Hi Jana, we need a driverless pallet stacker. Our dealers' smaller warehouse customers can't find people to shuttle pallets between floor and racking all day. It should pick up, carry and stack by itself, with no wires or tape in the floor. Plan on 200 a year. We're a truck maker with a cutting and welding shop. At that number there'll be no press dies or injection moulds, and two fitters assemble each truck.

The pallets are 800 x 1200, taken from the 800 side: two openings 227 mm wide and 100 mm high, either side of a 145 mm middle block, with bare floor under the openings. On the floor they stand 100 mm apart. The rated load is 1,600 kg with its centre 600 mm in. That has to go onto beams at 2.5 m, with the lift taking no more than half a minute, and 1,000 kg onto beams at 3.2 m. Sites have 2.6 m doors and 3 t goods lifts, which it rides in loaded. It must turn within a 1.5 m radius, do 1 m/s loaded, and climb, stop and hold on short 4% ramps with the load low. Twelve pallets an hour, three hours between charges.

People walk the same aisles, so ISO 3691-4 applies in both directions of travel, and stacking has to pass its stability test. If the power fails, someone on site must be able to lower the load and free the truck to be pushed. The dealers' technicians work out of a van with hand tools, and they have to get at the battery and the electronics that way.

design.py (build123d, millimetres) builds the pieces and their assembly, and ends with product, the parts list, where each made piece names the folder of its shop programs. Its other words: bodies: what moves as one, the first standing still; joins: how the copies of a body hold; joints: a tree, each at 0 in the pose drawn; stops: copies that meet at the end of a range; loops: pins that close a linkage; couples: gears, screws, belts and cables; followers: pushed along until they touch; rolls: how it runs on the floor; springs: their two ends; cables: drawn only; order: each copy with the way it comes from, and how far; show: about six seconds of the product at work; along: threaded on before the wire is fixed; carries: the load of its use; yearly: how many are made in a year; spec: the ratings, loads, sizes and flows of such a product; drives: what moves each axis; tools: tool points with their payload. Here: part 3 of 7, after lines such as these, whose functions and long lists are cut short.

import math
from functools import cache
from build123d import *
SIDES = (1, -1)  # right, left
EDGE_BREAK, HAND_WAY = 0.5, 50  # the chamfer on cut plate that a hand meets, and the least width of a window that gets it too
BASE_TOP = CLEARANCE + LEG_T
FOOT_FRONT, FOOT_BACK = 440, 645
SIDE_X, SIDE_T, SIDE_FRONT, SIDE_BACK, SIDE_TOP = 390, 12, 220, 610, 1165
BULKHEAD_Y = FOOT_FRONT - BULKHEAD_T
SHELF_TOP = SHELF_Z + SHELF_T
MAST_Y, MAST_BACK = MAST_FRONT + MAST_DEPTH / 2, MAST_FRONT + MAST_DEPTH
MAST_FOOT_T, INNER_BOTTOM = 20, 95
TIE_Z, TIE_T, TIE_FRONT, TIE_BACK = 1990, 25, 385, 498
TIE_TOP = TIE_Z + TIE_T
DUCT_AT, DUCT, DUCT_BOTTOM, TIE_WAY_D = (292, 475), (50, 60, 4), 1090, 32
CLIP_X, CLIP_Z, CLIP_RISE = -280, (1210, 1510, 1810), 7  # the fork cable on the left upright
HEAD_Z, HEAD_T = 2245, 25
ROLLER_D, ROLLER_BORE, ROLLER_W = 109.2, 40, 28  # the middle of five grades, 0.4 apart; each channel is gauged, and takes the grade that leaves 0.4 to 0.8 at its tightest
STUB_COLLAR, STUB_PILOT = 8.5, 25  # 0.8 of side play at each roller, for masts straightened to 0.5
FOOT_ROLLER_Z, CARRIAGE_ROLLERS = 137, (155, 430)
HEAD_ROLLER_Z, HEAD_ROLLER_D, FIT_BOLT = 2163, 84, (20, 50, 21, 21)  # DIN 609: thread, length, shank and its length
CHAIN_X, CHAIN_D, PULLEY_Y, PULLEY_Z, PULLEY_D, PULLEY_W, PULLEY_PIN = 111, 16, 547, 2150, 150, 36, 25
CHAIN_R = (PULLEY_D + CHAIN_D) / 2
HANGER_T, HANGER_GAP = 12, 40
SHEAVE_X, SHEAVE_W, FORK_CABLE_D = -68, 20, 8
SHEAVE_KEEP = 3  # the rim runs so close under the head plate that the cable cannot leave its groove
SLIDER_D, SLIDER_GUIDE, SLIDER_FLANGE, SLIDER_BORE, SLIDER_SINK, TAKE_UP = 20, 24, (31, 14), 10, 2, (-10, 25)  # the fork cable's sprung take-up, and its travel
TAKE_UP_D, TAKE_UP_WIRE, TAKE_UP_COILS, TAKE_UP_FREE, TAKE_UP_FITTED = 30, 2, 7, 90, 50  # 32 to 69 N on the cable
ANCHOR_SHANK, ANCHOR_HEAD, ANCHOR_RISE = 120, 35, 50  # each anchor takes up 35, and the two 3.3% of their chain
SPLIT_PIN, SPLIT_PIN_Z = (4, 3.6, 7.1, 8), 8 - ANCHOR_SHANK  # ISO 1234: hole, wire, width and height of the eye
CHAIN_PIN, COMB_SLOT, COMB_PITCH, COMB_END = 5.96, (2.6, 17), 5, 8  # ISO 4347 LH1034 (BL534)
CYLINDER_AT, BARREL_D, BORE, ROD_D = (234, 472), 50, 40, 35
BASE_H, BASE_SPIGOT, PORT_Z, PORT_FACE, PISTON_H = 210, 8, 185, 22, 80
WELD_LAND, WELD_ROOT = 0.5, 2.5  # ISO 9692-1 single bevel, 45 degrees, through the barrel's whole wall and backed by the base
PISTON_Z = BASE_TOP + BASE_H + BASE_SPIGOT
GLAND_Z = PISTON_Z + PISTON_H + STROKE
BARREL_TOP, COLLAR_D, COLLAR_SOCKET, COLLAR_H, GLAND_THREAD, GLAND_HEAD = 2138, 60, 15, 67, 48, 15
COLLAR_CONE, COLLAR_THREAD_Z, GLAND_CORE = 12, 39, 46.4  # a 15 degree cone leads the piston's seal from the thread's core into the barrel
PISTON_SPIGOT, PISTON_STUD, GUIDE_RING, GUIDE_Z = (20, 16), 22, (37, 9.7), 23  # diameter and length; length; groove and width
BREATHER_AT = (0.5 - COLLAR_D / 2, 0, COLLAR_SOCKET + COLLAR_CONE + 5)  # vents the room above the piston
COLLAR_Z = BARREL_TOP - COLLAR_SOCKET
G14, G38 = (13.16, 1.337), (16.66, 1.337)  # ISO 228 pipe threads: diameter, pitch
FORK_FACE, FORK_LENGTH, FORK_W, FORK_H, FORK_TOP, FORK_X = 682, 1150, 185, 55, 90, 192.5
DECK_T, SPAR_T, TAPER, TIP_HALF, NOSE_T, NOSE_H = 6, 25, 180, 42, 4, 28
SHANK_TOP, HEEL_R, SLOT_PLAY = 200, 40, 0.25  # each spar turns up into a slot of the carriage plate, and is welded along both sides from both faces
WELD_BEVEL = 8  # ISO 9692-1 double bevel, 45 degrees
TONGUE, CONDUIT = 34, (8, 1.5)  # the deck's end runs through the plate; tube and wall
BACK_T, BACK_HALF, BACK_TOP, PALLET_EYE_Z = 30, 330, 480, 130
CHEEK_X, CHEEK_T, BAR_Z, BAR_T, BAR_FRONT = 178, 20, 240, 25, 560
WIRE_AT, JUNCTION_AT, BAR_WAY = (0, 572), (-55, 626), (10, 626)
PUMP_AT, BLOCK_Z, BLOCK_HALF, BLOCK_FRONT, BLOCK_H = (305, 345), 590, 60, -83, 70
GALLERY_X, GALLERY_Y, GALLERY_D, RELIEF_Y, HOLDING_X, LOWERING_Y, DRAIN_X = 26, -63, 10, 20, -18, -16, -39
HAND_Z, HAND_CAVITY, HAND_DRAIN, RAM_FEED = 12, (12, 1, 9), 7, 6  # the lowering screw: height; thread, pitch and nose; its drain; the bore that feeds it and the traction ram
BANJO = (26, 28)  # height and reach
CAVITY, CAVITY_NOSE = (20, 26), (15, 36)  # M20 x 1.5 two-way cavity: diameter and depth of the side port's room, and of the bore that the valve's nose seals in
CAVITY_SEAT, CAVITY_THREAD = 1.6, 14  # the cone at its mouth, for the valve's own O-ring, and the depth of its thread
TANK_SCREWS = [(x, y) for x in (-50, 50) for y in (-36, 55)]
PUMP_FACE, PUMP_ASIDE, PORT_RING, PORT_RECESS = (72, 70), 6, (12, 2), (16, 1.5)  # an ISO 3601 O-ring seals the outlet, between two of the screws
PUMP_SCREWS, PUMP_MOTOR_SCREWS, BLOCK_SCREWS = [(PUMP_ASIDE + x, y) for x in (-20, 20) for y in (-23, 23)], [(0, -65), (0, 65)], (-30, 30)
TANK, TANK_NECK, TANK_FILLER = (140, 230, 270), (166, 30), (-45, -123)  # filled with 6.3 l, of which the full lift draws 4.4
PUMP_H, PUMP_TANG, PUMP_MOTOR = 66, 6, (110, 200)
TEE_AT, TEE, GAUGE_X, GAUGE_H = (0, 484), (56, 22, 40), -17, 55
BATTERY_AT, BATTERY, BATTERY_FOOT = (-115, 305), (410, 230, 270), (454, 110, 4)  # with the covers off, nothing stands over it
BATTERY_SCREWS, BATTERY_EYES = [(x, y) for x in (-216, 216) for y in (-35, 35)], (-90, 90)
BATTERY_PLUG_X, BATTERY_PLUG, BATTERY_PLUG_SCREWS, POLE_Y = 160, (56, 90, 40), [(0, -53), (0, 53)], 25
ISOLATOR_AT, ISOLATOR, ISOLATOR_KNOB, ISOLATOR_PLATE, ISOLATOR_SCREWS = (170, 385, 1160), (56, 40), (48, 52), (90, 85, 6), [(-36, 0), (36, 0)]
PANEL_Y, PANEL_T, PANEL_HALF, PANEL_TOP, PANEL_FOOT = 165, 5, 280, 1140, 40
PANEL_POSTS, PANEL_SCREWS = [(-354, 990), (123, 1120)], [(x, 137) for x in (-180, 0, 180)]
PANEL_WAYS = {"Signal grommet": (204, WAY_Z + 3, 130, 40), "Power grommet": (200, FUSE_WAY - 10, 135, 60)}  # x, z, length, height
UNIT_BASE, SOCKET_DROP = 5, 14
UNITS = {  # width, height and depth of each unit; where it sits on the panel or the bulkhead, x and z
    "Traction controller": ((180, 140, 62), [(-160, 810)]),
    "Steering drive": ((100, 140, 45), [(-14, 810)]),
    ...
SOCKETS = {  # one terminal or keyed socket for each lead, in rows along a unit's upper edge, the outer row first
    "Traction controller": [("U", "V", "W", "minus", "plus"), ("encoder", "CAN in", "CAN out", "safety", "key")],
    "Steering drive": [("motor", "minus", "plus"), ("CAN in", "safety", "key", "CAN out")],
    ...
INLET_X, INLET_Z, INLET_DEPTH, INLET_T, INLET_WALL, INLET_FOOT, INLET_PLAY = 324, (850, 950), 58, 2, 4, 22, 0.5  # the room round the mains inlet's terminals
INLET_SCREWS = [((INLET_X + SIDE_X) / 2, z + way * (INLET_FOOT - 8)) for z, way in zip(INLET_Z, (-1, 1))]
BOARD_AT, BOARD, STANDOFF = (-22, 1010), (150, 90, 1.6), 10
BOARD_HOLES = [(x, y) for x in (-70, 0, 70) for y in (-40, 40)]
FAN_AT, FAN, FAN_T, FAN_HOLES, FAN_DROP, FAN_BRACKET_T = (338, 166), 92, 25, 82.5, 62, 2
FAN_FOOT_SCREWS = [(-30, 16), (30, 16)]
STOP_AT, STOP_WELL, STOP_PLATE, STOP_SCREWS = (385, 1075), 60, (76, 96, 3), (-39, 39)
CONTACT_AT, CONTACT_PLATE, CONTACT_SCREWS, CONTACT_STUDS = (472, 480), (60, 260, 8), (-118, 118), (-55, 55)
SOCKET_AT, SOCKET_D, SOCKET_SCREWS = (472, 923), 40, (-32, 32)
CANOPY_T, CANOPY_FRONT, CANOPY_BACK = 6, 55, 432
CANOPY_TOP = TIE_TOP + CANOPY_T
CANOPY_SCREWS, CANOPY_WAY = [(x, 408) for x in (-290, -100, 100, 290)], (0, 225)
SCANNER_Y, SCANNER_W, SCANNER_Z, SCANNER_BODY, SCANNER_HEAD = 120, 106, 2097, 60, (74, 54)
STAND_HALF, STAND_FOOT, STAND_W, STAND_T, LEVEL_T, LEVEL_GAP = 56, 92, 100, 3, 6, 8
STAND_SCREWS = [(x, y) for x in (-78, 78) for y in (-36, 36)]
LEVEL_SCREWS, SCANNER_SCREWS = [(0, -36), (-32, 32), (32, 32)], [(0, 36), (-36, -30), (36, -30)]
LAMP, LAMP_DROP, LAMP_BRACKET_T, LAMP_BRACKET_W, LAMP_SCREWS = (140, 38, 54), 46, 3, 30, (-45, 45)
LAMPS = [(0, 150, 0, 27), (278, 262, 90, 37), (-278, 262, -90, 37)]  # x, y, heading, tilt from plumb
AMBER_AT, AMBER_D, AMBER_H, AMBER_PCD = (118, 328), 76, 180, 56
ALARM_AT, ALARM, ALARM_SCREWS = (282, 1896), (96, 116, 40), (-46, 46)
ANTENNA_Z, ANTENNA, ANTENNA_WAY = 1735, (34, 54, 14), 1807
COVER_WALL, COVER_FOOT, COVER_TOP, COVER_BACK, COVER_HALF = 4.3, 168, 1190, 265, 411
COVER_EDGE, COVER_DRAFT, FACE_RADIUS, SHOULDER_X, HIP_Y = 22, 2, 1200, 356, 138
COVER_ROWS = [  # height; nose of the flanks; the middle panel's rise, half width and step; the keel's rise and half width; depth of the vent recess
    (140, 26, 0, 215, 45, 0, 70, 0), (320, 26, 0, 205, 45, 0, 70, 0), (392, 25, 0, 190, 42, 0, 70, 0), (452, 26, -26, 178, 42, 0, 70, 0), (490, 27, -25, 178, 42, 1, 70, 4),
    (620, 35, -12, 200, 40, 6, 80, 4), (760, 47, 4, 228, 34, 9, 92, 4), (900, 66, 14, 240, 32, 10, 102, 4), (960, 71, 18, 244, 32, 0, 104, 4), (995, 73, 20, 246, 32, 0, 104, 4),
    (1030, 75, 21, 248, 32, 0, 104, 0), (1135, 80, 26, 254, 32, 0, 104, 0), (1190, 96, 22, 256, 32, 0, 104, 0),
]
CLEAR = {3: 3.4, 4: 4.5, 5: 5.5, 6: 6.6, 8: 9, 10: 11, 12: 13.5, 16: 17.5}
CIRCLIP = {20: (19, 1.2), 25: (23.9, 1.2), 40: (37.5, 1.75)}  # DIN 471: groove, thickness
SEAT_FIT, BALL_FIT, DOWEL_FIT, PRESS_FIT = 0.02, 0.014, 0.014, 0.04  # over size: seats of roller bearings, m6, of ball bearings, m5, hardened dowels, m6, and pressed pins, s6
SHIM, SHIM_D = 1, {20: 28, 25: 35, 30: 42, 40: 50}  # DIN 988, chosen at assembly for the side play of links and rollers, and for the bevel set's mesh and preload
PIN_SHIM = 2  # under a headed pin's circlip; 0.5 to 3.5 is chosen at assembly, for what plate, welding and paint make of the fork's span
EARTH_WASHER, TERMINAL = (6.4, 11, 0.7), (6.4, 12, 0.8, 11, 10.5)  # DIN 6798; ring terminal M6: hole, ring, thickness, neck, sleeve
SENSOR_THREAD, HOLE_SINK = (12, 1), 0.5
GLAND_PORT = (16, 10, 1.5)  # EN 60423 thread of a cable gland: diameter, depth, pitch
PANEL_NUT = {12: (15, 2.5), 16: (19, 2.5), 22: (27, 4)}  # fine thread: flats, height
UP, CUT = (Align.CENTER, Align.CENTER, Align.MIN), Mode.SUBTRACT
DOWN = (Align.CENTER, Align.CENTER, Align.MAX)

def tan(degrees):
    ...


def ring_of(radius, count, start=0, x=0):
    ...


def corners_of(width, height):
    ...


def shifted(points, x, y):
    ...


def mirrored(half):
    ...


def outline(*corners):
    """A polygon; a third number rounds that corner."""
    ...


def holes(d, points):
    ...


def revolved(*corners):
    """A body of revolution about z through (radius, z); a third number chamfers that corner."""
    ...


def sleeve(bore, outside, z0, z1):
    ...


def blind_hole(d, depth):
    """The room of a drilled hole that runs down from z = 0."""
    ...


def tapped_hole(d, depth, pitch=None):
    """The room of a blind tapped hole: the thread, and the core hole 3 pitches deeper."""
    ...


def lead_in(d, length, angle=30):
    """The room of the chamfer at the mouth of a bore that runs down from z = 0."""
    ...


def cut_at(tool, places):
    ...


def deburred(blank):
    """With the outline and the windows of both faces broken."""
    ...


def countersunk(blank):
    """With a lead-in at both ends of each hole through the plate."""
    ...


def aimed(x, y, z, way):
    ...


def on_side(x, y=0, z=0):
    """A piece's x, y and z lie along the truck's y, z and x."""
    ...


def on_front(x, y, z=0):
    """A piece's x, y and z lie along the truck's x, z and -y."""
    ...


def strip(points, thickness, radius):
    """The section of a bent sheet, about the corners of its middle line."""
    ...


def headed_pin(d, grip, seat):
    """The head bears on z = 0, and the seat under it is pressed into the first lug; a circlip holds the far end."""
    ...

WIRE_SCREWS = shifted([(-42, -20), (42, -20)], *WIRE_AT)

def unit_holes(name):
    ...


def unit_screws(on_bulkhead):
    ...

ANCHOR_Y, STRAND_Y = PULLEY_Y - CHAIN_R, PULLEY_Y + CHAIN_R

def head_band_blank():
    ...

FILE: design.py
@cache
def make_head_band():
    with BuildPart() as band:
        add(head_band_blank())
        chamfer(band.edges().filter_by(Plane.XY) + band.edges().filter_by(Axis.Z).group_by(Axis.Y)[-1], EDGE_BREAK)
    return band.part


@cache
def make_pulley_hanger():
    with BuildPart() as hanger:
        with BuildSketch():
            add(outline(*mirrored([(32, -36, 28), (60, HEAD_Z - PULLEY_Z)])))
            Circle(PULLEY_PIN / 2, mode=CUT)
        extrude(amount=HANGER_T)
    return hanger.part


def chain_pulley_blank():
    w, r, bore = PULLEY_W / 2, PULLEY_D / 2, PULLEY_PIN / 2 + 1.5
    return revolved((bore, -w, 0.5), (r + 7, -w, 1), (r + 7, 6 - w), (r, 6 - w), (r, w - 6), (r + 7, w - 6), (r + 7, w, 1), (bore, w, 0.5))


@cache
def make_chain_pulley():
    """The flanges' edges that the chain passes are broken."""
    with BuildPart() as pulley:
        add(chain_pulley_blank())
        chamfer(pulley.edges().filter_by(GeomType.CIRCLE).group_by(SortBy.RADIUS)[-1].sort_by(Axis.Z)[1:3], EDGE_BREAK)
    return pulley.part


@cache
def make_cable_sheave():
    w, r, groove, rim = SHEAVE_W / 2, CHAIN_R - FORK_CABLE_D / 2, FORK_CABLE_D / 2 + 1, HEAD_Z - PULLEY_Z - SHEAVE_KEEP
    return revolved((PULLEY_PIN / 2 + 0.1, -w, 0.5), (rim, -w, 1), (rim, -groove), (r, -groove), (r, groove), (rim, groove), (rim, w, 1), (PULLEY_PIN / 2 + 0.1, w, 0.5))


SLIDER_CLIP = TAKE_UP_FITTED + TIE_T - TAKE_UP[0]


def cable_slider_blank():
    (flange, t), (groove, clip), r, shoulder, bore = SLIDER_FLANGE, CIRCLIP[SLIDER_D], SLIDER_D / 2, TAKE_UP_FITTED - TAKE_UP[1], SLIDER_BORE / 2
    return revolved((bore, -t), (flange / 2, -t, 0.5), (flange / 2, 0), (SLIDER_GUIDE / 2, 0), (SLIDER_GUIDE / 2, shoulder), (r, shoulder), (r, SLIDER_CLIP - 0.05), (groove / 2, SLIDER_CLIP - 0.05),
                    (groove / 2, SLIDER_CLIP + clip + 0.05), (r, SLIDER_CLIP + clip + 0.05), (r, SLIDER_CLIP + 5, 1), (bore, SLIDER_CLIP + 5))


@cache
def make_cable_slider():
    """It slides in the mast tie. The spring stands on z = 0, and a gland under the flange grips the fork cable."""
    with BuildPart() as slider:
        add(cable_slider_blank())
        cut_at(tapped_hole(*GLAND_PORT), [aimed(0, 0, -SLIDER_FLANGE[1], (0, 0, -1))])
        cut_at(lead_in(SLIDER_BORE, SLIDER_SINK, 45), [(0, 0, SLIDER_CLIP + 5)])
    return slider.part


@cache
def make_take_up_spring():
    return sleeve(TAKE_UP_D - 2 * TAKE_UP_WIRE, TAKE_UP_D, 0, TAKE_UP_FITTED)


HANGER_SPAN = HANGER_GAP + 2 * HANGER_T
PULLEY_GRIP = HANGER_SPAN + PIN_SHIM + 0.2
SHEAVE_GRIP = PULLEY_GRIP + SHEAVE_W + 1.5


@cache
def make_pulley_pin():
    return headed_pin(PULLEY_PIN, PULLEY_GRIP, HANGER_T)


@cache
def make_sheave_pin():
    return headed_pin(PULLEY_PIN, SHEAVE_GRIP, HANGER_T + SHEAVE_GRIP - PULLEY_GRIP)


@cache
def make_chain_anchor():
    """An M16 anchor bolt. Its comb takes the three plates of the chain's end link, so that the pin has six shear planes."""
    with BuildPart() as anchor:
        add(revolved((0, -ANCHOR_SHANK), (8, -ANCHOR_SHANK, 1), (8, 0), (14, 4), (14, ANCHOR_HEAD, 2), (0, ANCHOR_HEAD)))
        with Locations(*[(k * COMB_PITCH, 0, ANCHOR_HEAD) for k in (-1, 0, 1)]):
            Box(COMB_SLOT[0], 30, COMB_SLOT[1], align=DOWN, mode=CUT)
        with Locations(on_side(0, 0, ANCHOR_HEAD - COMB_END)):
            Cylinder(CHAIN_PIN / 2, 32)
        cut_at(sleeve(0, SPLIT_PIN[0], -8, 8), [on_side(0, 0, SPLIT_PIN_Z)])
    return anchor.part


@cache
def make_split_pin():
    """The eye stands on z = 0, and the legs are opened behind the anchor's shank."""
    _, wire, width, height = SPLIT_PIN
    with BuildPart() as pin:
        with Locations(on_front(0, 0, height - width / 2)):
            Torus(width / 2 - wire / 4, wire / 4)
        add(sleeve(0, wire, -18, 2))
        with Locations(*[Pos(0, 0, -17) * Rot(0, s * 120, 0) for s in SIDES]):
            Cylinder(wire / 4, 9, align=UP)
    return pin.part


STUB_SEAT = STUB_COLLAR + ROLLER_W + 2 * SHIM
STUB_END = STUB_SEAT + 5


def stub_blank():
    """The collar stands on z = 0; the roller's seat and the circlip's groove follow."""
    r, (groove, clip) = (ROLLER_BORE + SEAT_FIT) / 2, CIRCLIP[ROLLER_BORE]
    return revolved((0, 0), (27, 0), (27, STUB_COLLAR, 1), (r, STUB_COLLAR), (r, STUB_SEAT), (groove / 2, STUB_SEAT), (groove / 2, STUB_SEAT + clip + 0.1), (r, STUB_SEAT + clip + 0.1), (r, STUB_END, 1), (0, STUB_END))


@cache
def make_roller_stub():
    with BuildPart() as stub:
        add(stub_blank())
        add(revolved((0, -12), (STUB_PILOT / 2 - 0.1, -12, 1), (STUB_PILOT / 2 - 0.1, 0), (0, 0)))
    return stub.part


@cache
def make_head_stub():
    """A fit bolt holds it, so that it comes off to let the foot roller by."""
    d, _, shank, _ = FIT_BOLT
    with BuildPart() as stub:
        add(stub_blank())
        Cylinder(d / 2, STUB_END, align=UP, mode=CUT)
        for room in (sleeve(0, shank, -STUB_COLLAR, 0), lead_in(shank, HOLE_SINK, 45)):
            cut_at(room, [aimed(0, 0, 0, (0, 0, -1))])
    return stub.part

@cache
def make_mast_roller(outer, d=ROLLER_D, edge=3):
    """A sealed roller; the outer ring's side bears on the web and guides sideways. A wide edge clears the rail's weld."""
    w, r = ROLLER_W, d / 2
    if outer:
        return revolved((28.05, 1), (r, 1, 3), (r, w + 8.7, edge), (33, w + 8.7), (32, w), (28.05, w), (28.05, w - 5.95), (34.05, w - 5.95), (34.05, 5.95), (28.05, 5.95))
    return revolved((ROLLER_BORE / 2, 0), (28, 0), (28, 6), (34, 6), (34, w - 6), (28, w - 6), (28, w), (ROLLER_BORE / 2, w))


# Lift cylinders

BARREL_LENGTH, ROD_LENGTH = BARREL_TOP - BASE_TOP - BASE_H, HEAD_Z - PISTON_Z - PISTON_H
GROOVE_Z = BASE_H - WELD_ROOT - (BARREL_D - BORE) / 2 + WELD_LAND


@cache
def make_barrel():
    return revolved((BORE / 2, 0), (BARREL_D / 2, 0), (BARREL_D / 2, BARREL_LENGTH), (BORE / 2, BARREL_LENGTH, HOLE_SINK))


@cache
def make_cylinder_base():
    """The barrel stands on a narrow land, which sets the root gap and melts into the first pass."""
    top, land, root = BASE_H + BASE_SPIGOT, BORE / 2 + WELD_LAND, BASE_H - WELD_ROOT
    with BuildPart() as base:
        add(revolved((0, -15), (10.3, -15, 1), (10.3, 0), (BARREL_D / 2, 0, 1), (BARREL_D / 2, GROOVE_Z), (land, root), (land, BASE_H), (BORE / 2 - 0.1, BASE_H), (BORE / 2 - 0.1, top, 1), (0, top)))
        cut_at(blind_hole(8, top - PORT_Z + 2), [(0, 0, top)])
        for room in (sleeve(0, 23, 0, 5), tapped_hole(G14[0], 12, G14[1]), blind_hole(6, PORT_FACE)):
            cut_at(room, [aimed(-PORT_FACE, 0, PORT_Z, (-1, 0, 0))])
    return base.part


def cylinder_collar_blank():
    socket, outside, core = BARREL_D / 2 + 0.1, COLLAR_D / 2 - 0.5, GLAND_CORE / 2
    return revolved((socket, 0, 0.5), (outside, 0, 1), (outside, COLLAR_H, 0.5), (GLAND_THREAD / 2, COLLAR_H), (GLAND_THREAD / 2, COLLAR_THREAD_Z), (core, COLLAR_THREAD_Z),
                    (core, COLLAR_SOCKET + COLLAR_CONE), (BORE / 2 + 0.1, COLLAR_SOCKET), (socket, COLLAR_SOCKET))


@cache
def make_cylinder_collar():
    with BuildPart() as collar:
        add(cylinder_collar_blank())
        cut_at(sleeve(0, 5, -8, 1), [aimed(*BREATHER_AT, (-1, 0, 0))])
    return collar.part


@cache
def make_breather():
    with BuildPart() as breather:
        with BuildSketch():
            RegularPolygon(4, 6, major_radius=False)
        extrude(amount=3)
        add(revolved((0, -5), (2.5, -5, 0.4), (2.5, 3), (3.2, 3), (3.2, 5, 1), (0, 5)))
    return breather.part


GLAND_NOSE, GLAND_SEAT = COLLAR_Z + COLLAR_THREAD_Z + 4 - GLAND_Z, COLLAR_Z + COLLAR_H - GLAND_Z
GLAND_PINS = ring_of(26, 2, 90)  # for a pin spanner


@cache
def make_gland():
    r, top, thread = ROD_D / 2 + 0.04, GLAND_SEAT + GLAND_HEAD, GLAND_THREAD / 2
    with BuildPart() as gland:
        add(revolved((r, 0, 0.5), (BORE / 2 - 0.15, 0, 0.5), (BORE / 2 - 0.15, GLAND_NOSE), (thread, GLAND_NOSE, 1), (thread, GLAND_SEAT - 4), (thread - 1.2, GLAND_SEAT - 4), (thread - 1.2, GLAND_SEAT),
                     (COLLAR_D / 2 - 0.5, GLAND_SEAT), (COLLAR_D / 2 - 0.5, top, 0.5), (22.5, top), (22.5, top - 7), (r, top - 7)))
        cut_at(blind_hole(4, 5), [(x, y, top) for x, y in GLAND_PINS])
    return gland.part


STUD_Z = PISTON_H + PISTON_SPIGOT[1]
ROD_SOCKET, ROD_THREAD = PISTON_SPIGOT[1] + 2, PISTON_SPIGOT[1] + PISTON_STUD + 5


@cache
def make_piston():
    """Its spigot centres it in the rod; only the seal and the guide ring touch the barrel."""
    land, body, spigot, (groove, width) = BORE / 2 - 0.25, BORE / 2 - 0.5, PISTON_SPIGOT[0] / 2 - 0.01, GUIDE_RING
    return revolved((0, 0), (land, 0, 1), (land, 10), (15, 10), (15, 18), (land, 18), (land, GUIDE_Z), (groove / 2, GUIDE_Z), (groove / 2, GUIDE_Z + width), (land, GUIDE_Z + width), (land, 38), (body, 40), (body, PISTON_H, 0.3),
                    (spigot, PISTON_H), (spigot, STUD_Z, 0.5), (6.5, STUD_Z), (6.5, STUD_Z + 4), (8, STUD_Z + 4), (8, STUD_Z + PISTON_STUD, 1), (0, STUD_Z + PISTON_STUD))


@cache
def make_guide_ring():
    """Split, so that it springs over the piston into its groove."""
    groove, width = GUIDE_RING
    with BuildPart() as ring:
        add(sleeve(groove, BORE - 0.1, 0, width - 0.2))
        Box(BORE, 2, width, align=(Align.MIN, Align.CENTER, Align.MIN), mode=CUT)
    return ring.part


@cache
def make_piston_rod():
    with BuildPart() as rod:
        Cylinder(ROD_D / 2, ROD_LENGTH, align=UP)
        for room in (blind_hole(PISTON_SPIGOT[0], ROD_SOCKET), tapped_hole(16, ROD_THREAD)):
            cut_at(room, [aimed(0, 0, 0, (0, 0, -1))])
        cut_at(tapped_hole(12, 25), [(0, 0, ROD_LENGTH)])
    return rod.part


@cache
def make_hose_fitting(thread, length):
    """A straight adapter; its hexagon stands on z = 0."""
    with BuildPart() as fitting:
        with BuildSketch():
            RegularPolygon(thread / 2 + 3, 6, major_radius=False)
        extrude(amount=8)
        add(revolved((0, -10), (thread / 2, -10, 1), (thread / 2, 0), (8, 0), (8, length), (0, length)))
        Cylinder(3, 3 * length, mode=CUT)
    return fitting.part


@cache
def make_port_elbow():
    """Its outlet points to -y."""
    with BuildPart() as elbow:
        add(make_hose_fitting(G38[0], 32))
        with Locations(on_front(0, 0, 23)):
            Cylinder(8, 25, align=UP)
            Cylinder(3, 25, align=UP, mode=CUT)
        with Locations((0, 0, 32)):
            Cylinder(4, 5, align=DOWN)
    return elbow.part


@cache
def make_hose_tee():
    with BuildPart() as tee:
        Box(*TEE, align=UP)
        with Locations((20, 0, TEE[2])):
            Cylinder(8, 20, align=UP)
        Cylinder(CLEAR[5] / 2, TEE[2], align=UP, mode=CUT)
        cut_at(tapped_hole(G14[0], 12, G14[1]), [(GAUGE_X, 0, TEE[2])])
    return tee.part


@cache
def make_pressure_sensor():
    with BuildPart() as sensor:
        with BuildSketch():
            RegularPolygon(9.5, 6, major_radius=False)
        extrude(amount=9)
        add(revolved((0, -10), (G14[0] / 2, -10, 1), (G14[0] / 2, 0), (9, 0), (9, GAUGE_H - 12, 1), (6, GAUGE_H - 12), (6, GAUGE_H), (0, GAUGE_H)))
    return sensor.part


# Carriage and forks

FORK_BOTTOM, DECK_Z, BACK_Y = FORK_TOP - FORK_H, FORK_TOP - DECK_T, FORK_FACE - BACK_T
SPAR_X = [FORK_X + s * (FORK_W - SPAR_T) / 2 for s in (-1, 1)]
SLOT_EDGES = [(side * x + way * (SPAR_T / 2 + SLOT_PLAY), way) for side in SIDES for x in SPAR_X for way in SIDES]  # x, and the way to the metal


def carriage_plate_blank():
    """It reaches out past the forks, so that the outer spars' moment spreads both ways."""
    with BuildPart() as plate:
        with BuildSketch():
            add(outline(*mirrored([(BACK_HALF, FORK_BOTTOM, 10), (BACK_HALF, SHANK_TOP + 40, 40), (CHEEK_X + 45, BACK_TOP, 25)])))
            with Locations(*mirrored([(FORK_X, FORK_TOP)])):
                Rectangle(FORK_W - SPAR_T, FORK_TOP, align=(Align.CENTER, Align.MAX), mode=CUT)
            with Locations(*mirrored([(x, SHANK_TOP) for x in SPAR_X])):
                Rectangle(SPAR_T + 2 * SLOT_PLAY, SHANK_TOP, align=(Align.CENTER, Align.MAX), mode=CUT)
            with Locations((0, 365)):
                RectangleRounded(290, 130, 30, mode=CUT)
            holes(SENSOR_THREAD[0], [(0, PALLET_EYE_Z)])
        extrude(amount=BACK_T)
    return plate.part


@cache
def make_carriage_plate():
    with BuildPart() as plate:
        add(countersunk(deburred(carriage_plate_blank())))
        with BuildSketch(Plane.XZ):
            for x, way in SLOT_EDGES:
                for face, root in ((0, WELD_BEVEL), (BACK_T, BACK_T - WELD_BEVEL)):
                    add(outline((x, face), (x + way * WELD_BEVEL, face), (x, root)))
        extrude(amount=SHANK_TOP, dir=(0, 1, 0), mode=CUT)
    return plate.part


@cache
def make_carriage_cheek():
    with BuildPart() as cheek:
        with BuildSketch():
            add(outline((BACK_Y, INNER_BOTTOM), (BACK_Y, CARRIAGE_ROLLERS[1] + 40), (MAST_Y - 42, CARRIAGE_ROLLERS[1] + 40, 35), (MAST_Y - 42, CARRIAGE_ROLLERS[0] - 40, 30)))
            holes(STUB_PILOT, [(MAST_Y, z) for z in CARRIAGE_ROLLERS])
        extrude(amount=CHEEK_T)
    return cheek.part


JUNCTION_SCREWS = shifted([(-32, 0), (32, 0)], *JUNCTION_AT)


@cache
def make_anchor_bar():
    with BuildPart() as bar:
        with BuildSketch():
            add(outline(*mirrored([(CHEEK_X, BAR_FRONT), (CHEEK_X, BACK_Y)])))
            holes(CLEAR[16], mirrored([(CHAIN_X, STRAND_Y)]))
            holes(14, [BAR_WAY])
            holes(5, JUNCTION_SCREWS + [WIRE_AT])
        extrude(amount=BAR_T)
    return bar.part


def fork_deck_blank():
    """Welded to both spars along their whole length, so that the three bend as one channel; its tongue is welded to both faces of the carriage plate, and the toes are dressed."""
    half = FORK_W / 2 - SPAR_T - SLOT_PLAY
    with BuildPart() as deck:
        with BuildSketch():
            add(outline(*mirrored([(half, -TONGUE), (half, HEEL_R), (FORK_W / 2, HEEL_R + 3 * SPAR_T), (FORK_W / 2, FORK_LENGTH - TAPER), (TIP_HALF, FORK_LENGTH, 20)])))
        extrude(amount=DECK_T)
    return deck.part


@cache
def make_fork_deck():
    return deburred(fork_deck_blank())


def fork_spar_blank():
    """Blade and shank are one piece, with no weld across the heel, whose radius is dressed smooth."""
    length, height, top = FORK_LENGTH - TAPER, FORK_H - DECK_T, SHANK_TOP - FORK_BOTTOM
    with BuildPart() as spar:
        with BuildSketch():
            add(outline((-BACK_T, 0), (length - 160, 0, 200), (length, height - NOSE_H), (length, height), (0, height, HEEL_R), (0, top), (-BACK_T, top)))
        extrude(amount=SPAR_T)
    return spar.part


@cache
def make_fork_spar():
    return deburred(fork_spar_blank())


CONDUIT_X, CONDUIT_Z, CONDUIT_LENGTH = SPAR_X[0] + (SPAR_T + CONDUIT[0]) / 2, DECK_Z - CONDUIT[0] / 2, 950


@cache
def make_fork_conduit():
    """It carries the photocell's lead past the leg, in the corner between deck and inner spar."""
    d, wall = CONDUIT
    return sleeve(d - 2 * wall, d, 0, CONDUIT_LENGTH)


NOSE_Y = FORK_LENGTH - 6


@cache
def make_fork_nose():
    heel, tip = (FORK_W / 2 - 8, FORK_LENGTH - TAPER + 0.6), (TIP_HALF - 7, NOSE_Y - NOSE_T / 2)
    with BuildPart() as nose:
        with BuildSketch():
            add(strip(mirrored([heel, tip]), NOSE_T, 10))
        extrude(amount=NOSE_H)
        with Locations(on_front(0, NOSE_Y, NOSE_H / 2)):
            Cylinder(SENSOR_THREAD[0] / 2, NOSE_T, align=UP, mode=CUT)
    return nose.part


@cache
def make_junction_box():
    with BuildPart() as box:
        with BuildSketch():
            RectangleRounded(78, 40, 5)
            holes(CLEAR[5], [(-32, 0), (32, 0)])
        extrude(amount=UNIT_BASE)
        Box(50, 40, 28, align=UP)
    return box.part


@cache
def make_height_encoder():
    """A draw-wire encoder; the wire leaves on the z axis."""
    with BuildPart() as encoder:
        with BuildSketch():
            with Locations((0, -20)):
                RectangleRounded(98, 64, 5)
            holes(CLEAR[5], shifted(WIRE_SCREWS, -WIRE_AT[0], -WIRE_AT[1]))
        extrude(amount=UNIT_BASE)
        with Locations((0, -20, 0)):
            Box(68, 64, 70, align=UP)
        Cylinder(6, 85, align=UP)
    return encoder.part


@cache
def make_wire_eye():
    with BuildPart() as eye:
        add(revolved((0, -10), (2.5, -10, 0.4), (2.5, 0), (5, 0), (5, 4), (0, 4)))
        with Locations(Pos(0, 0, 9) * Rot(90, 0, 0)):
            Torus(5, 1.5)
    return eye.part


# Power pack

BLOCK_BACK = BULKHEAD_Y - PUMP_AT[1]
VALVE_MOUTHS = {  # the mouth of each cavity, the way out of it, and how deep the gallery behind its nose is drilled
    "Check valve": ((GALLERY_X, BLOCK_FRONT, BLOCK_H / 2), (0, -1, 0), RELIEF_Y - BLOCK_FRONT),
    "Holding valve": ((HOLDING_X, BLOCK_FRONT, BLOCK_H / 2), (0, -1, 0), LOWERING_Y - BLOCK_FRONT),
    "Relief valve": ((-BLOCK_HALF, RELIEF_Y, BLOCK_H / 2), (-1, 0, 0), BLOCK_HALF + GALLERY_X),
    "Lowering valve": ((-BLOCK_HALF, LOWERING_Y, BLOCK_H / 2), (-1, 0, 0), BLOCK_HALF + HOLDING_X),
}
HAND_MOUTH, RAM_TAP = (DRAIN_X, BLOCK_FRONT, HAND_Z), (DRAIN_X, GALLERY_Y, BLOCK_H)
RISERS = [(GALLERY_X, 0), (DRAIN_X, LOWERING_Y), (DRAIN_X, RELIEF_Y)]  # from the pump, and the two drains


@cache
def make_valve_block():
    """Pump, check valve and port. From the port the oil returns through the holding and lowering valves in series, or past both through the lowering screw."""
    mid, front, left, (hand, pitch, nose) = BLOCK_H / 2, (0, -1, 0), (-1, 0, 0), HAND_CAVITY
    with BuildPart() as block:
        with Locations((0, BLOCK_FRONT, 0)):
            Box(2 * BLOCK_HALF, BLOCK_BACK - BLOCK_FRONT, BLOCK_H, align=(Align.CENTER, Align.MIN, Align.MIN))
        cut_at(sleeve(0, 22, 0, BLOCK_H), [(0, 0)])
        cut_at(sleeve(0, CLEAR[6], 0, BLOCK_H), TANK_SCREWS)
        mouths = [aimed(*at, way) for at, way, _ in VALVE_MOUTHS.values()]
        cut_at(tapped_hole(CAVITY[0], CAVITY_THREAD, 1.5), mouths)
        cut_at(blind_hole(CAVITY[0] - 1.5, CAVITY[1]), mouths)
        cut_at(blind_hole(*CAVITY_NOSE), mouths)
        cut_at(lead_in(CAVITY[0], CAVITY_SEAT), mouths)
        for mouth, (_, _, depth) in zip(mouths, VALVE_MOUTHS.values()):
            cut_at(blind_hole(GALLERY_D, depth), [mouth])
        port = aimed(-BLOCK_HALF, GALLERY_Y, mid, left)
        cut_at(tapped_hole(G38[0], 13, G38[1]), [port])
        cut_at(blind_hole(GALLERY_D, BLOCK_HALF + GALLERY_X), [port])
        for room in (tapped_hole(hand, CAVITY_THREAD, pitch), blind_hole(hand - pitch, CAVITY[1]), blind_hole(nose, CAVITY_NOSE[1]), lead_in(hand, CAVITY_SEAT), blind_hole(HAND_DRAIN, LOWERING_Y - BLOCK_FRONT)):
            cut_at(room, [aimed(*HAND_MOUTH, front)])
        for room in (tapped_hole(G14[0], 12, G14[1]), blind_hole(RAM_FEED, BLOCK_H - HAND_Z)):
            cut_at(room, [RAM_TAP])
        cut_at(blind_hole(GALLERY_D, mid), [aimed(x, y, 0, (0, 0, -1)) for x, y in RISERS])
        cut_at(sleeve(0, PORT_RECESS[0], 0, PORT_RECESS[1]), RISERS[:1])
        cut_at(tapped_hole(8, 16), [aimed(x, y, 0, (0, 0, -1)) for x, y in PUMP_SCREWS])
        cut_at(tapped_hole(6, 14), [(x, y, BLOCK_H) for x, y in PUMP_MOTOR_SCREWS])
        cut_at(tapped_hole(10, 20), [aimed(x, BLOCK_BACK, mid, (0, 1, 0)) for x in BLOCK_SCREWS])
    return block.part


@cache
def make_cartridge(coil, length, d=CAVITY[0], bore=CAVITY_NOSE[0], flats=24):
    """A screw-in valve; coil is the diameter of what stands on its hexagon."""
    nose, tip = bore / 2 - 0.02, 1 - CAVITY_NOSE[1]
    with BuildPart() as valve:
        with BuildSketch():
            RegularPolygon(flats / 2, 6, major_radius=False)
        extrude(amount=9)
        add(revolved((0, tip), (nose, tip, 0.5), (nose, -11), (d / 2, -11, 1), (d / 2, 0), (7, 0), (7, 11), (coil / 2, 11), (coil / 2, length, 1), (0, length)))
    return valve.part


@cache
def make_ram_banjo():
    """Its outlet points to -x."""
    height, reach = BANJO
    with BuildPart() as banjo:
        add(revolved((0, -10), (G14[0] / 2, -10, 1), (G14[0] / 2, 0), (10, 0), (10, height - 6), (0, height - 6)))
        with BuildSketch(Plane.XY.offset(height)):
            RegularPolygon(8.5, 6, major_radius=False)
        extrude(amount=-6)
        with Locations(on_side(0, 0, height / 2 - 3)):
            Cylinder(6, reach, align=DOWN)
    return banjo.part


@cache
def make_gear_pump():
    """With its suction pipe and strainer."""
    with BuildPart() as pump:
        with BuildSketch():
            with Locations((PUMP_ASIDE, 0)):
                RectangleRounded(*PUMP_FACE, 14)
            holes(CLEAR[8], PUMP_SCREWS)
        extrude(amount=-PUMP_H)
        add(revolved((0, 30), (5, 30), (5, 6), (10.95, 6), (10.95, 0), (6, 0), (6, 28 - TANK[2]), (24, 28 - TANK[2]), (24, 8 - TANK[2]), (0, 8 - TANK[2])))
        with Locations(*[(0, s * (PUMP_TANG + 4) / 2, 30) for s in SIDES]):
            Box(12, 4, 14, align=DOWN, mode=CUT)
        cut_at(blind_hole(GALLERY_D, 20), RISERS[:1])  # outlet
    return pump.part


@cache
def make_pump_motor():
    d, h = PUMP_MOTOR
    with BuildPart() as motor:
        with BuildSketch():
            SlotOverall(146, 26, rotation=90)
            holes(CLEAR[6], PUMP_MOTOR_SCREWS)
        extrude(amount=10)
        add(revolved((0, -52), (9, -52), (9, -6), (10.95, -6), (10.95, 0), (d / 2 - 1, 0), (d / 2, 14), (d / 2, h, 8), (0, h)))
        with Locations((0, 0, -52)):
            Box(20, PUMP_TANG + 0.1, 14, align=UP, mode=CUT)  # for the pump's tang
        with Locations((-22, -20, h), (22, -20, h)):
            Cylinder(6, 18, align=UP)
    return motor.part


@cache
def make_oil_tank():
    (width, depth, height), (neck, step) = TANK, TANK_NECK
    with BuildPart() as tank:
        for wall, mode in ((0, Mode.ADD), (3, CUT)):
            with BuildSketch(Plane.XY.offset(-step - wall)):
                with Locations((0, (neck - depth) / 2)):
                    RectangleRounded(width - 2 * wall, depth - 2 * wall, 18 - wall)
            extrude(amount=step + 2 * wall - height, mode=mode)
        with BuildSketch():
            RectangleRounded(width, neck, 18)
        extrude(amount=-step)
        Cylinder(54, step + 3, align=DOWN, mode=CUT)
        with Locations((*TANK_FILLER, -step)):
            Cylinder(15, 22, align=UP)  # filler and breather
        cut_at(tapped_hole(6, 12, 0.5), TANK_SCREWS)
    return tank.part


# Electrics

@cache
def make_battery():
    length, width, height = BATTERY
    with BuildPart() as battery:
        with BuildSketch():
            RectangleRounded(*BATTERY_FOOT[:2], 8)
            holes(CLEAR[8], BATTERY_SCREWS)
        extrude(amount=BATTERY_FOOT[2])
        with BuildSketch():
            RectangleRounded(length, width, 8)
        extrude(amount=height)
        with BuildSketch(Plane.XZ):
            for x in BATTERY_EYES:
                add(outline((x - 28, height), (x + 28, height), (x + 20, height + 40, 15), (x - 20, height + 40, 15)))
                holes(22, [(x, height + 20)])
        extrude(amount=3, both=True)
        cut_at(sleeve(0, 14, height - 25, height), [(BATTERY_PLUG_X, s * POLE_Y) for s in SIDES])
        cut_at(tapped_hole(5, 10), [(BATTERY_PLUG_X + x, y, height) for x, y in BATTERY_PLUG_SCREWS])
    return battery.part


@cache
def make_battery_plug():
    """Two poles, and pilot contacts for the battery's monitor."""
    width, length, height = BATTERY_PLUG
    with BuildPart() as plug:
        with BuildSketch():
            RectangleRounded(width, length + 30, 8)
            holes(CLEAR[5], BATTERY_PLUG_SCREWS)
        extrude(amount=UNIT_BASE)
        with BuildSketch():
            RectangleRounded(width, length, 8)
        extrude(amount=height)
        with Locations(*[(0, s * POLE_Y) for s in SIDES]):
            Cylinder(6.95, 24, align=DOWN)
    return plug.part


@cache
def make_isolator():
    """Its flange lies on z = 0, its two studs point down, and its knob stands through the top cover."""
    (body, depth), (knob, rise) = ISOLATOR, ISOLATOR_KNOB
    with BuildPart() as isolator:
        with BuildSketch():
            RectangleRounded(body + 30, body + 6, 10)
            holes(CLEAR[5], ISOLATOR_SCREWS)
        extrude(amount=UNIT_BASE)
        add(revolved((0, -depth), (body / 2, -depth, 2), (body / 2, 0), (knob / 2, 0), (knob / 2, rise - 14, 2), (0, rise - 14)))
        with BuildSketch():
            SlotOverall(knob - 6, 12)
        extrude(amount=rise)
        with Locations(*[(s * body / 4, 0, -depth) for s in SIDES]):
            Cylinder(7, 12, align=DOWN)
    return isolator.part


@cache
def make_isolator_plate():
    width, depth, t = ISOLATOR_PLATE
    back = BULKHEAD_Y - ISOLATOR_AT[1]
    with BuildPart() as plate:
        with BuildSketch():
            add(outline(*mirrored([(width / 2, back - depth, 10), (width / 2, back)])))
            Circle(ISOLATOR[0] / 2 + 0.5, mode=CUT)
            holes(5, ISOLATOR_SCREWS)
        extrude(amount=t)
    return plate.part


def sockets(name):
    """Where each of a unit's sockets stands: across, and out from its base."""
    (width, _, depth), rows = UNITS[name][0], SOCKETS[name]
    return {label: ((width - 6) * ((k + 0.5) / len(row) - 0.5), depth - (depth - UNIT_BASE) * (n + 0.5) / len(rows)) for n, row in enumerate(rows) for k, label in enumerate(row)}


@cache
def make_unit(name):
    """A controller on its base, with ribs, and its sockets along its upper edge."""
    width, height, depth = UNITS[name][0]
    with BuildPart() as unit:
        with BuildSketch():
            RectangleRounded(width, height, 5)
            holes(CLEAR[5], unit_holes(name))
        extrude(amount=UNIT_BASE)
        with BuildSketch():
            with Locations((0, -4)):
                RectangleRounded(width - 2, height - 2 * SOCKET_DROP - 8, 3)
        extrude(amount=depth)
        if width > 100:
            with Locations((0, -10, depth)):
                with GridLocations(12, 0, int(width / 12) - 2, 1):
                    Box(6, height - 65, 5, align=DOWN, mode=CUT)
        with Locations(*[aimed(x, height / 2 - SOCKET_DROP, z, (0, 1, 0)) for x, z in sockets(name).values()]):
            Cylinder(7, 12, align=DOWN)
    return unit.part


@cache
def make_controller_panel():
    y, (ear_x, ear_z) = PANEL_Y + PANEL_T / 2, PANEL_POSTS[0]
    with BuildPart() as panel:
        with BuildSketch(Plane.YZ):
            add(strip([(PANEL_Y - PANEL_FOOT, SHELF_TOP + PANEL_T / 2), (y, SHELF_TOP + PANEL_T / 2), (y, PANEL_TOP)], PANEL_T, 7))
        extrude(amount=PANEL_HALF, both=True)
        with BuildSketch(Plane.XZ.offset(-PANEL_Y)):
            add(outline((-PANEL_HALF, ear_z - 45), (-PANEL_HALF, ear_z + 45), (ear_x - 16, ear_z + 16, 10), (ear_x - 16, ear_z - 16, 10)))  # its post passes beside the battery
        extrude(amount=-PANEL_T)
        with BuildSketch(Plane.XZ.offset(-PANEL_Y)):
            for d, points in ((5, unit_screws(False)), (CLEAR[8], PANEL_POSTS), (3, shifted(BOARD_HOLES, *BOARD_AT))):
                with Locations(*points):
                    Circle(d / 2)
            for x, z, length, height in PANEL_WAYS.values():
                with Locations((x, z)):
                    SlotOverall(length, height)
        extrude(amount=-PANEL_T, mode=CUT)
        cut_at(sleeve(0, CLEAR[6], SHELF_TOP, SHELF_TOP + PANEL_T), PANEL_SCREWS)
        with BuildSketch(Plane.XZ.offset(-PANEL_Y - PANEL_T)):
            with Locations((-PANEL_HALF, SHELF_TOP)):
                Rectangle(140, 60)  # room for the cables that come up through the shelf
        extrude(amount=PANEL_FOOT + PANEL_T, mode=CUT)
    return panel.part


POST_LENGTH = BULKHEAD_Y - PANEL_Y - PANEL_T


@cache
def make_panel_post():
    with BuildPart() as post:
        Cylinder(8, POST_LENGTH, align=UP)
        cut_at(tapped_hole(8, 18), [aimed(0, 0, 0, (0, 0, -1)), Pos(0, 0, POST_LENGTH)])
    return post.part


@cache
def make_interface_board():
    with BuildPart() as board:
        with BuildSketch():
            Rectangle(*BOARD[:2])
            holes(3.2, BOARD_HOLES)
        extrude(amount=BOARD[2])
    return board.part


@cache
def make_standoff():
    with BuildPart() as standoff:
        with BuildSketch():
            RegularPolygon(2.75, 6, major_radius=False)
        extrude(amount=STANDOFF)
        Cylinder(1.5, 6, align=DOWN)
        with Locations((0, 0, STANDOFF)):
            Cylinder(1.5, 7, align=DOWN, mode=CUT)
    return standoff.part


@cache
def make_fan_bracket():
    """Its foot lies under z = 0, behind the wall that carries the fan."""
    t = FAN_BRACKET_T
    with BuildPart() as bracket:
        with BuildSketch(Plane.YZ):
            add(strip([(26, -t / 2), (t / 2, -t / 2), (t / 2, -FAN_DROP - FAN / 2 - 4)], t, t))
        extrude(amount=FAN / 2 + 4, both=True)
        with Locations(on_front(0, 0, -FAN_DROP)):
            Cylinder(FAN / 2 - 3, t, align=DOWN, mode=CUT)
            with Locations(*corners_of(FAN_HOLES, FAN_HOLES)):
                Cylinder(CLEAR[4] / 2, t, align=DOWN, mode=CUT)
        cut_at(sleeve(0, CLEAR[5], -t, 0), FAN_FOOT_SCREWS)
    return bracket.part


@cache
def make_fan():
    with BuildPart() as fan:
        with BuildSketch():
            RectangleRounded(FAN, FAN, 5)
            Circle(FAN / 2 - 2, mode=CUT)
            holes(CLEAR[4], corners_of(FAN_HOLES, FAN_HOLES))
        extrude(amount=FAN_T)
        Cylinder(17, FAN_T - 2, align=UP)
        with PolarLocations(30, 4):
            Box(30, 4, 3, align=UP)
        with Locations((0, 0, 14)):
            with PolarLocations(28, 7):
                Box(26, 20, 1.5, rotation=(40, 0, 0))
    return fan.part


@cache
def make_stop_plate():
    with BuildPart() as plate:
        with BuildSketch():
            RectangleRounded(*STOP_PLATE[:2], 8)
            Circle(22.3 / 2, mode=CUT)  # IEC 60947-5-1 panel hole
            holes(CLEAR[5], [(0, v) for v in STOP_SCREWS])
        extrude(amount=STOP_PLATE[2])
    return plate.part


@cache
def make_stop_button():
    return revolved((0, -47), (10.5, -47), (10.5, -14), (11, -14), (11, 0), (14.75, 0), (14.75, 11), (9, 11), (9, 20), (20, 20), (20, 33), (14, 38), (0, 39))


@cache
def make_panel_nut(d):
    """It hangs under z = 0."""
    with BuildPart() as nut:
        with BuildSketch():
            RegularPolygon(PANEL_NUT[d][0] / 2, 6, major_radius=False)
            Circle(d / 2, mode=CUT)
        extrude(amount=-PANEL_NUT[d][1])
    return nut.part


@cache
def make_contact_plate():
    """Two copper contacts on an insulator, with their studs behind."""
    width, height, t = CONTACT_PLATE
    with BuildPart() as plate:
        with BuildSketch():
            RectangleRounded(width, height, 6)
        extrude(amount=t)
        with Locations(*[(0, v) for v in CONTACT_STUDS]):
            Box(width - 14, 96, t + 2, align=UP)
            Cylinder(9, SIDE_T + 12, align=DOWN)
        with Locations(*[(0, v, t) for v in CONTACT_SCREWS]):
            CounterBoreHole(CLEAR[5] / 2, 5, t - UNIT_BASE + 1)
    return plate.part


@cache
def make_charge_socket():
    with BuildPart() as socket:
        with BuildSketch():
            RectangleRounded(54, 78, 8)
            holes(CLEAR[5], [(0, v) for v in SOCKET_SCREWS])
        extrude(amount=UNIT_BASE)
        add(revolved((0, -32), (SOCKET_D / 2, -32, 2), (SOCKET_D / 2, 0), (24, 0), (24, 14, 3), (0, 14)))
    return socket.part


@cache
def make_inlet_wall():
    """With the bulkhead, the side plate and the cover it boxes in the mains terminals and the earth screw."""
    (low, high), back = INLET_Z, FOOT_FRONT + INLET_DEPTH + INLET_T
    with BuildPart() as wall:
        with BuildSketch():
            add(outline((FOOT_FRONT, low - INLET_T), (back, low - INLET_T, 2 * INLET_T), (back, high + INLET_T, 2 * INLET_T), (FOOT_FRONT, high + INLET_T)))
        extrude(amount=INLET_WALL)
    return wall.part


@cache
def make_inlet_cover():
    t, (low, high) = INLET_T, INLET_Z
    foot, back = FOOT_FRONT + t / 2, FOOT_FRONT + INLET_DEPTH + t / 2
    with BuildPart() as cover:
        with BuildSketch(Plane.YZ.offset(INLET_X + INLET_PLAY)):
            add(strip([(foot, low - INLET_FOOT), (foot, low - t / 2), (back, low - t / 2), (back, high + t / 2), (foot, high + t / 2), (foot, high + INLET_FOOT)], t, t))
        extrude(amount=SIDE_X - INLET_X - 2 * INLET_PLAY)
        cut_at(sleeve(0, CLEAR[5], -t, 0), [on_front(x, FOOT_FRONT, z) for x, z in INLET_SCREWS])
    return cover.part


@cache
def make_earth_terminal():
    hole, ring, t, neck, barrel = TERMINAL
    with BuildPart() as terminal:
        with BuildSketch():
            Circle(ring / 2)
            Rectangle(neck + 2, 3.4, align=(Align.MIN, Align.CENTER))
            Circle(hole / 2, mode=CUT)
        extrude(amount=t)
        with Locations(on_side(neck, 0, 2)):
            Cylinder(2.45, barrel, align=UP)
    return terminal.part


@cache
def make_cable_clip():
    with BuildPart() as clip:
        Box(20, 20, 2, align=UP)
        with BuildSketch(Plane.XZ):
            add(outline(*mirrored([(6, 0), (6, CLIP_RISE + 6, 5)])))
            holes(FORK_CABLE_D, [(0, CLIP_RISE)])
        extrude(amount=6, both=True)
    return clip.part


# Canopy

def lamp_place(x, y, heading, tilt):
    return Pos(x, y, TIE_TOP) * Rot(0, 0, heading)


def canopy_blank():
    with BuildPart() as canopy:
        with BuildSketch():
            add(outline(*mirrored([(175, CANOPY_FRONT, 80), (305, 160, 80), (328, CANOPY_BACK, 10)])))
            for s in SIDES:
                add(outline((s * 172, 200, 15), (s * 236, 200, 15), (s * 236, 365, 15), (s * 172, 365, 15)), mode=CUT)
            holes(CLEAR[10], CANOPY_SCREWS)
            holes(6, [tuple((lamp_place(*lamp) * Pos(u, 0)).position)[:2] for lamp in LAMPS for u in LAMP_SCREWS] + shifted(STAND_SCREWS, 0, SCANNER_Y))
            holes(CLEAR[5], shifted(ring_of(AMBER_PCD / 2, 3, 90), *AMBER_AT))
            holes(20, [AMBER_AT, CANOPY_WAY])
        extrude(amount=CANOPY_T)
    return canopy.part


@cache
def make_canopy():
    return deburred(canopy_blank())


@cache
def make_grommet(hole, panel):
    """The panel lies on z = 0; the tapered lip snaps through it from above."""
    r = hole / 2
    return revolved((r - 2.5, -3), (r - 0.5, -3), (r + 0.7, 0), (r, 0), (r, panel), (r + 2.5, panel), (r + 2.5, panel + 2, 1), (r - 2.5, panel + 2))


@cache
def make_slot_grommet(length, height):
    """The round grommet's section, run round a slot of the controller panel."""
    with BuildPart() as grommet:
        for grow, z in ((-1, -3), (1.4, 0)):
            with BuildSketch(Plane.XY.offset(z)):
                SlotOverall(length + grow, height + grow)
        loft(ruled=True)
        for grow, z, depth, mode in ((0, 0, PANEL_T, Mode.ADD), (5, PANEL_T, 2, Mode.ADD), (-5, -3, PANEL_T + 5, CUT)):
            with BuildSketch(Plane.XY.offset(z)):
                SlotOverall(length + grow, height + grow)
            extrude(amount=depth, mode=mode)
    return grommet.part


STAND_H = SCANNER_Z - LEVEL_T - LEVEL_GAP - CANOPY_TOP


@cache
def make_scanner_stand():
    t = STAND_T
    with BuildPart() as stand:
        with BuildSketch(Plane.XZ):
            add(strip(mirrored([(STAND_FOOT, t / 2), (STAND_HALF, t / 2), (STAND_HALF, STAND_H - t / 2)]), t, t))
        extrude(amount=STAND_W / 2, both=True)
        cut_at(sleeve(0, CLEAR[6], 0, t), STAND_SCREWS)
        cut_at(sleeve(0, CLEAR[5], STAND_H - t, STAND_H), LEVEL_SCREWS)
    return stand.part

@cache
def make_levelling_plate():
    with BuildPart() as plate:
        with BuildSketch():
            RectangleRounded(SCANNER_W + 4, SCANNER_W + 4, 8)
            holes(5, LEVEL_SCREWS)
            holes(CLEAR[5], SCANNER_SCREWS)
        extrude(amount=LEVEL_T)
    return plate.part


@cache
def make_navigation_scanner():
    with BuildPart() as scanner:
        with BuildSketch():
            RectangleRounded(SCANNER_W, SCANNER_W, 10)
        extrude(amount=SCANNER_BODY - 18)
        add(revolved((0, 0), (50, 0), (50, SCANNER_BODY, 5), (0, SCANNER_BODY)))
        with Locations(on_front(0, -SCANNER_W / 2, 22)):
            Box(70, 20, 1, align=DOWN, mode=CUT)
        with Locations(*[aimed(x, SCANNER_W / 2, 20, (0, 1, 0)) for x in (-25, 0, 25)]):
            Cylinder(7, 16, align=UP)
        cut_at(tapped_hole(5, 9), [aimed(x, y, 0, (0, 0, -1)) for x, y in SCANNER_SCREWS])
    return scanner.part


@cache
def make_scanner_head():
    d, h = SCANNER_HEAD
    return revolved((0, 0), (d / 2, 0), (d / 2, h, 5), (0, h))


@cache
def make_lamp_bracket():
    t, half = LAMP_BRACKET_T, LAMP[0] / 2 + LAMP_BRACKET_T / 2
    with BuildPart() as bracket:
        with BuildSketch(Plane.XZ):
            add(strip(mirrored([(half, -LAMP_DROP - 15), (half, -t / 2)]), t, t))
        extrude(amount=LAMP_BRACKET_W / 2, both=True)
        fillet(bracket.edges().filter_by(Axis.X).group_by(Axis.Z)[0], 12)
        with Locations(on_side(0, 0, -LAMP_DROP)):
            Cylinder(CLEAR[6] / 2, 3 * half, mode=CUT)
        cut_at(sleeve(0, CLEAR[6], -t, 0), [(u, 0) for u in LAMP_SCREWS])
    return bracket.part


@cache
def make_projector():
    """A line lamp that shines along -z and tilts about x."""
    length, width, height = LAMP
    with BuildPart() as lamp:
        with BuildSketch(Plane.YZ):
            add(outline(*mirrored([(width / 2, -24), (width / 2, height - 24, 12)])))
        extrude(amount=length / 2, both=True)
        with Locations((0, width / 2, 10), (0, -width / 2, 10)):
            with GridLocations(9, 0, 14, 1):
                Box(4.5, 8, 44, mode=CUT)
        cut_at(tapped_hole(6, 11), [aimed(s * length / 2, 0, 0, (s, 0, 0)) for s in SIDES])
    return lamp.part


@cache
def make_projector_lens():
    """Two lenses side by side on one plate."""
    length, width = LAMP[0] - 6, LAMP[1] - 4
    with BuildPart() as lens:
        with BuildSketch(Plane.XY.offset(-24)):
            RectangleRounded(length, width, 5)
        extrude(amount=-1.5)
        with BuildSketch(Plane.XY.offset(-25.5)):
            with Locations(*mirrored([(length / 4, 0)])):
                RectangleRounded(length / 2 - 4, width - 4, 8)
        extrude(amount=-4, taper=20)
    return lens.part


@cache
def make_amber_lamp_base():
    with BuildPart() as base:
        add(revolved((0, 0), (36, 0), (36, -26), (AMBER_D / 2 + 5, -30), (AMBER_D / 2 + 5, -72, 3), (0, -72)))
        cut_at(tapped_hole(5, 12), ring_of(AMBER_PCD / 2, 3, 90))
    return base.part


@cache
def make_amber_lamp_lens():
    return revolved((0, -72), (AMBER_D / 2, -72), (AMBER_D / 2 - 2, -AMBER_H, 8), (0, -AMBER_H))


ALARM_HOLES = [(DUCT_AT[0] - ALARM_AT[0], v) for v in ALARM_SCREWS]


@cache
def make_voice_alarm():
    with BuildPart() as alarm:
        with BuildSketch():
            RectangleRounded(*ALARM[:2], 12)
        extrude(amount=ALARM[2])
        fillet(alarm.edges().group_by(Axis.Z)[-1], 5)
        with Locations(*[(u, v, ALARM[2]) for u, v in ALARM_HOLES]):
            CounterBoreHole(CLEAR[4] / 2, 4.5, ALARM[2] - 6)
    return alarm.part


@cache
def make_antenna():
    with BuildPart() as antenna:
        with BuildSketch():
            RectangleRounded(*ANTENNA[:2], 6)
        extrude(amount=ANTENNA[2], taper=5)
    return antenna.part


# Covers

def between(rows, z):
    """The row at height z, on curves through the given rows that never overshoot them."""
    steps = [b[0] - a[0] for a, b in zip(rows, rows[1:])]
    rates = [[(v - u) / h for u, v in zip(a, b)] for a, b, h in zip(rows, rows[1:], steps)]
    slopes = [rates[0], *([2 * p * q / (p + q) if p * q > 0 else 0 for p, q in zip(a, b)] for a, b in zip(rates, rates[1:])), rates[-1]]
    k = min(max(sum(r[0] <= z for r in rows) - 1, 0), len(steps) - 1)
    h, t = steps[k], (z - rows[k][0]) / steps[k]
    return [(1 + 2 * t) * (1 - t) ** 2 * a + t * (1 - t) ** 2 * h * p + t * t * (3 - 2 * t) * b + t * t * (t - 1) * h * q for a, b, p, q in zip(rows[k], rows[k + 1], slopes[k], slopes[k + 1])]


def flank_x(y):
    return COVER_HALF - (COVER_BACK - y) * tan(COVER_DRAFT)


def cover_plan(z, back):
    """The control points of the front cover's plan at height z: keel, middle panel, flank, vent facet and side."""
    _, nose, rise, half, step, keel, keel_half, recess = between(COVER_ROWS, z)
    face = lambda x, out=0: Vector(x, nose - out + x * x / (2 * FACE_RADIUS) - 0.5)
    side = lambda y: Vector(flank_x(y), y)
    shoulder, hip = face(SHOULDER_X), side(nose + HIP_Y)
    along = (hip - shoulder).normalized()
    sunk = Vector(-along.Y, along.X) * recess
    points = [face(keel_half / 2, rise + keel), face(keel_half - 6, rise + keel), face(keel_half, rise + keel), face(keel_half + 12, rise), face(keel_half + 18, rise), face((keel_half + half) / 2, rise),
              face(half - 12, rise), face(half, rise), face(half + step), face(half + step + 12), face(SHOULDER_X - 30), shoulder, shoulder + along * 20, shoulder + along * 30 + sunk, hip - along * 16 + sunk,
              hip - along * 6, side(hip.Y + 8), side(hip.Y + 22), side(back)]
    return [Vector(-p.X, p.Y) for p in points[::-1]] + points
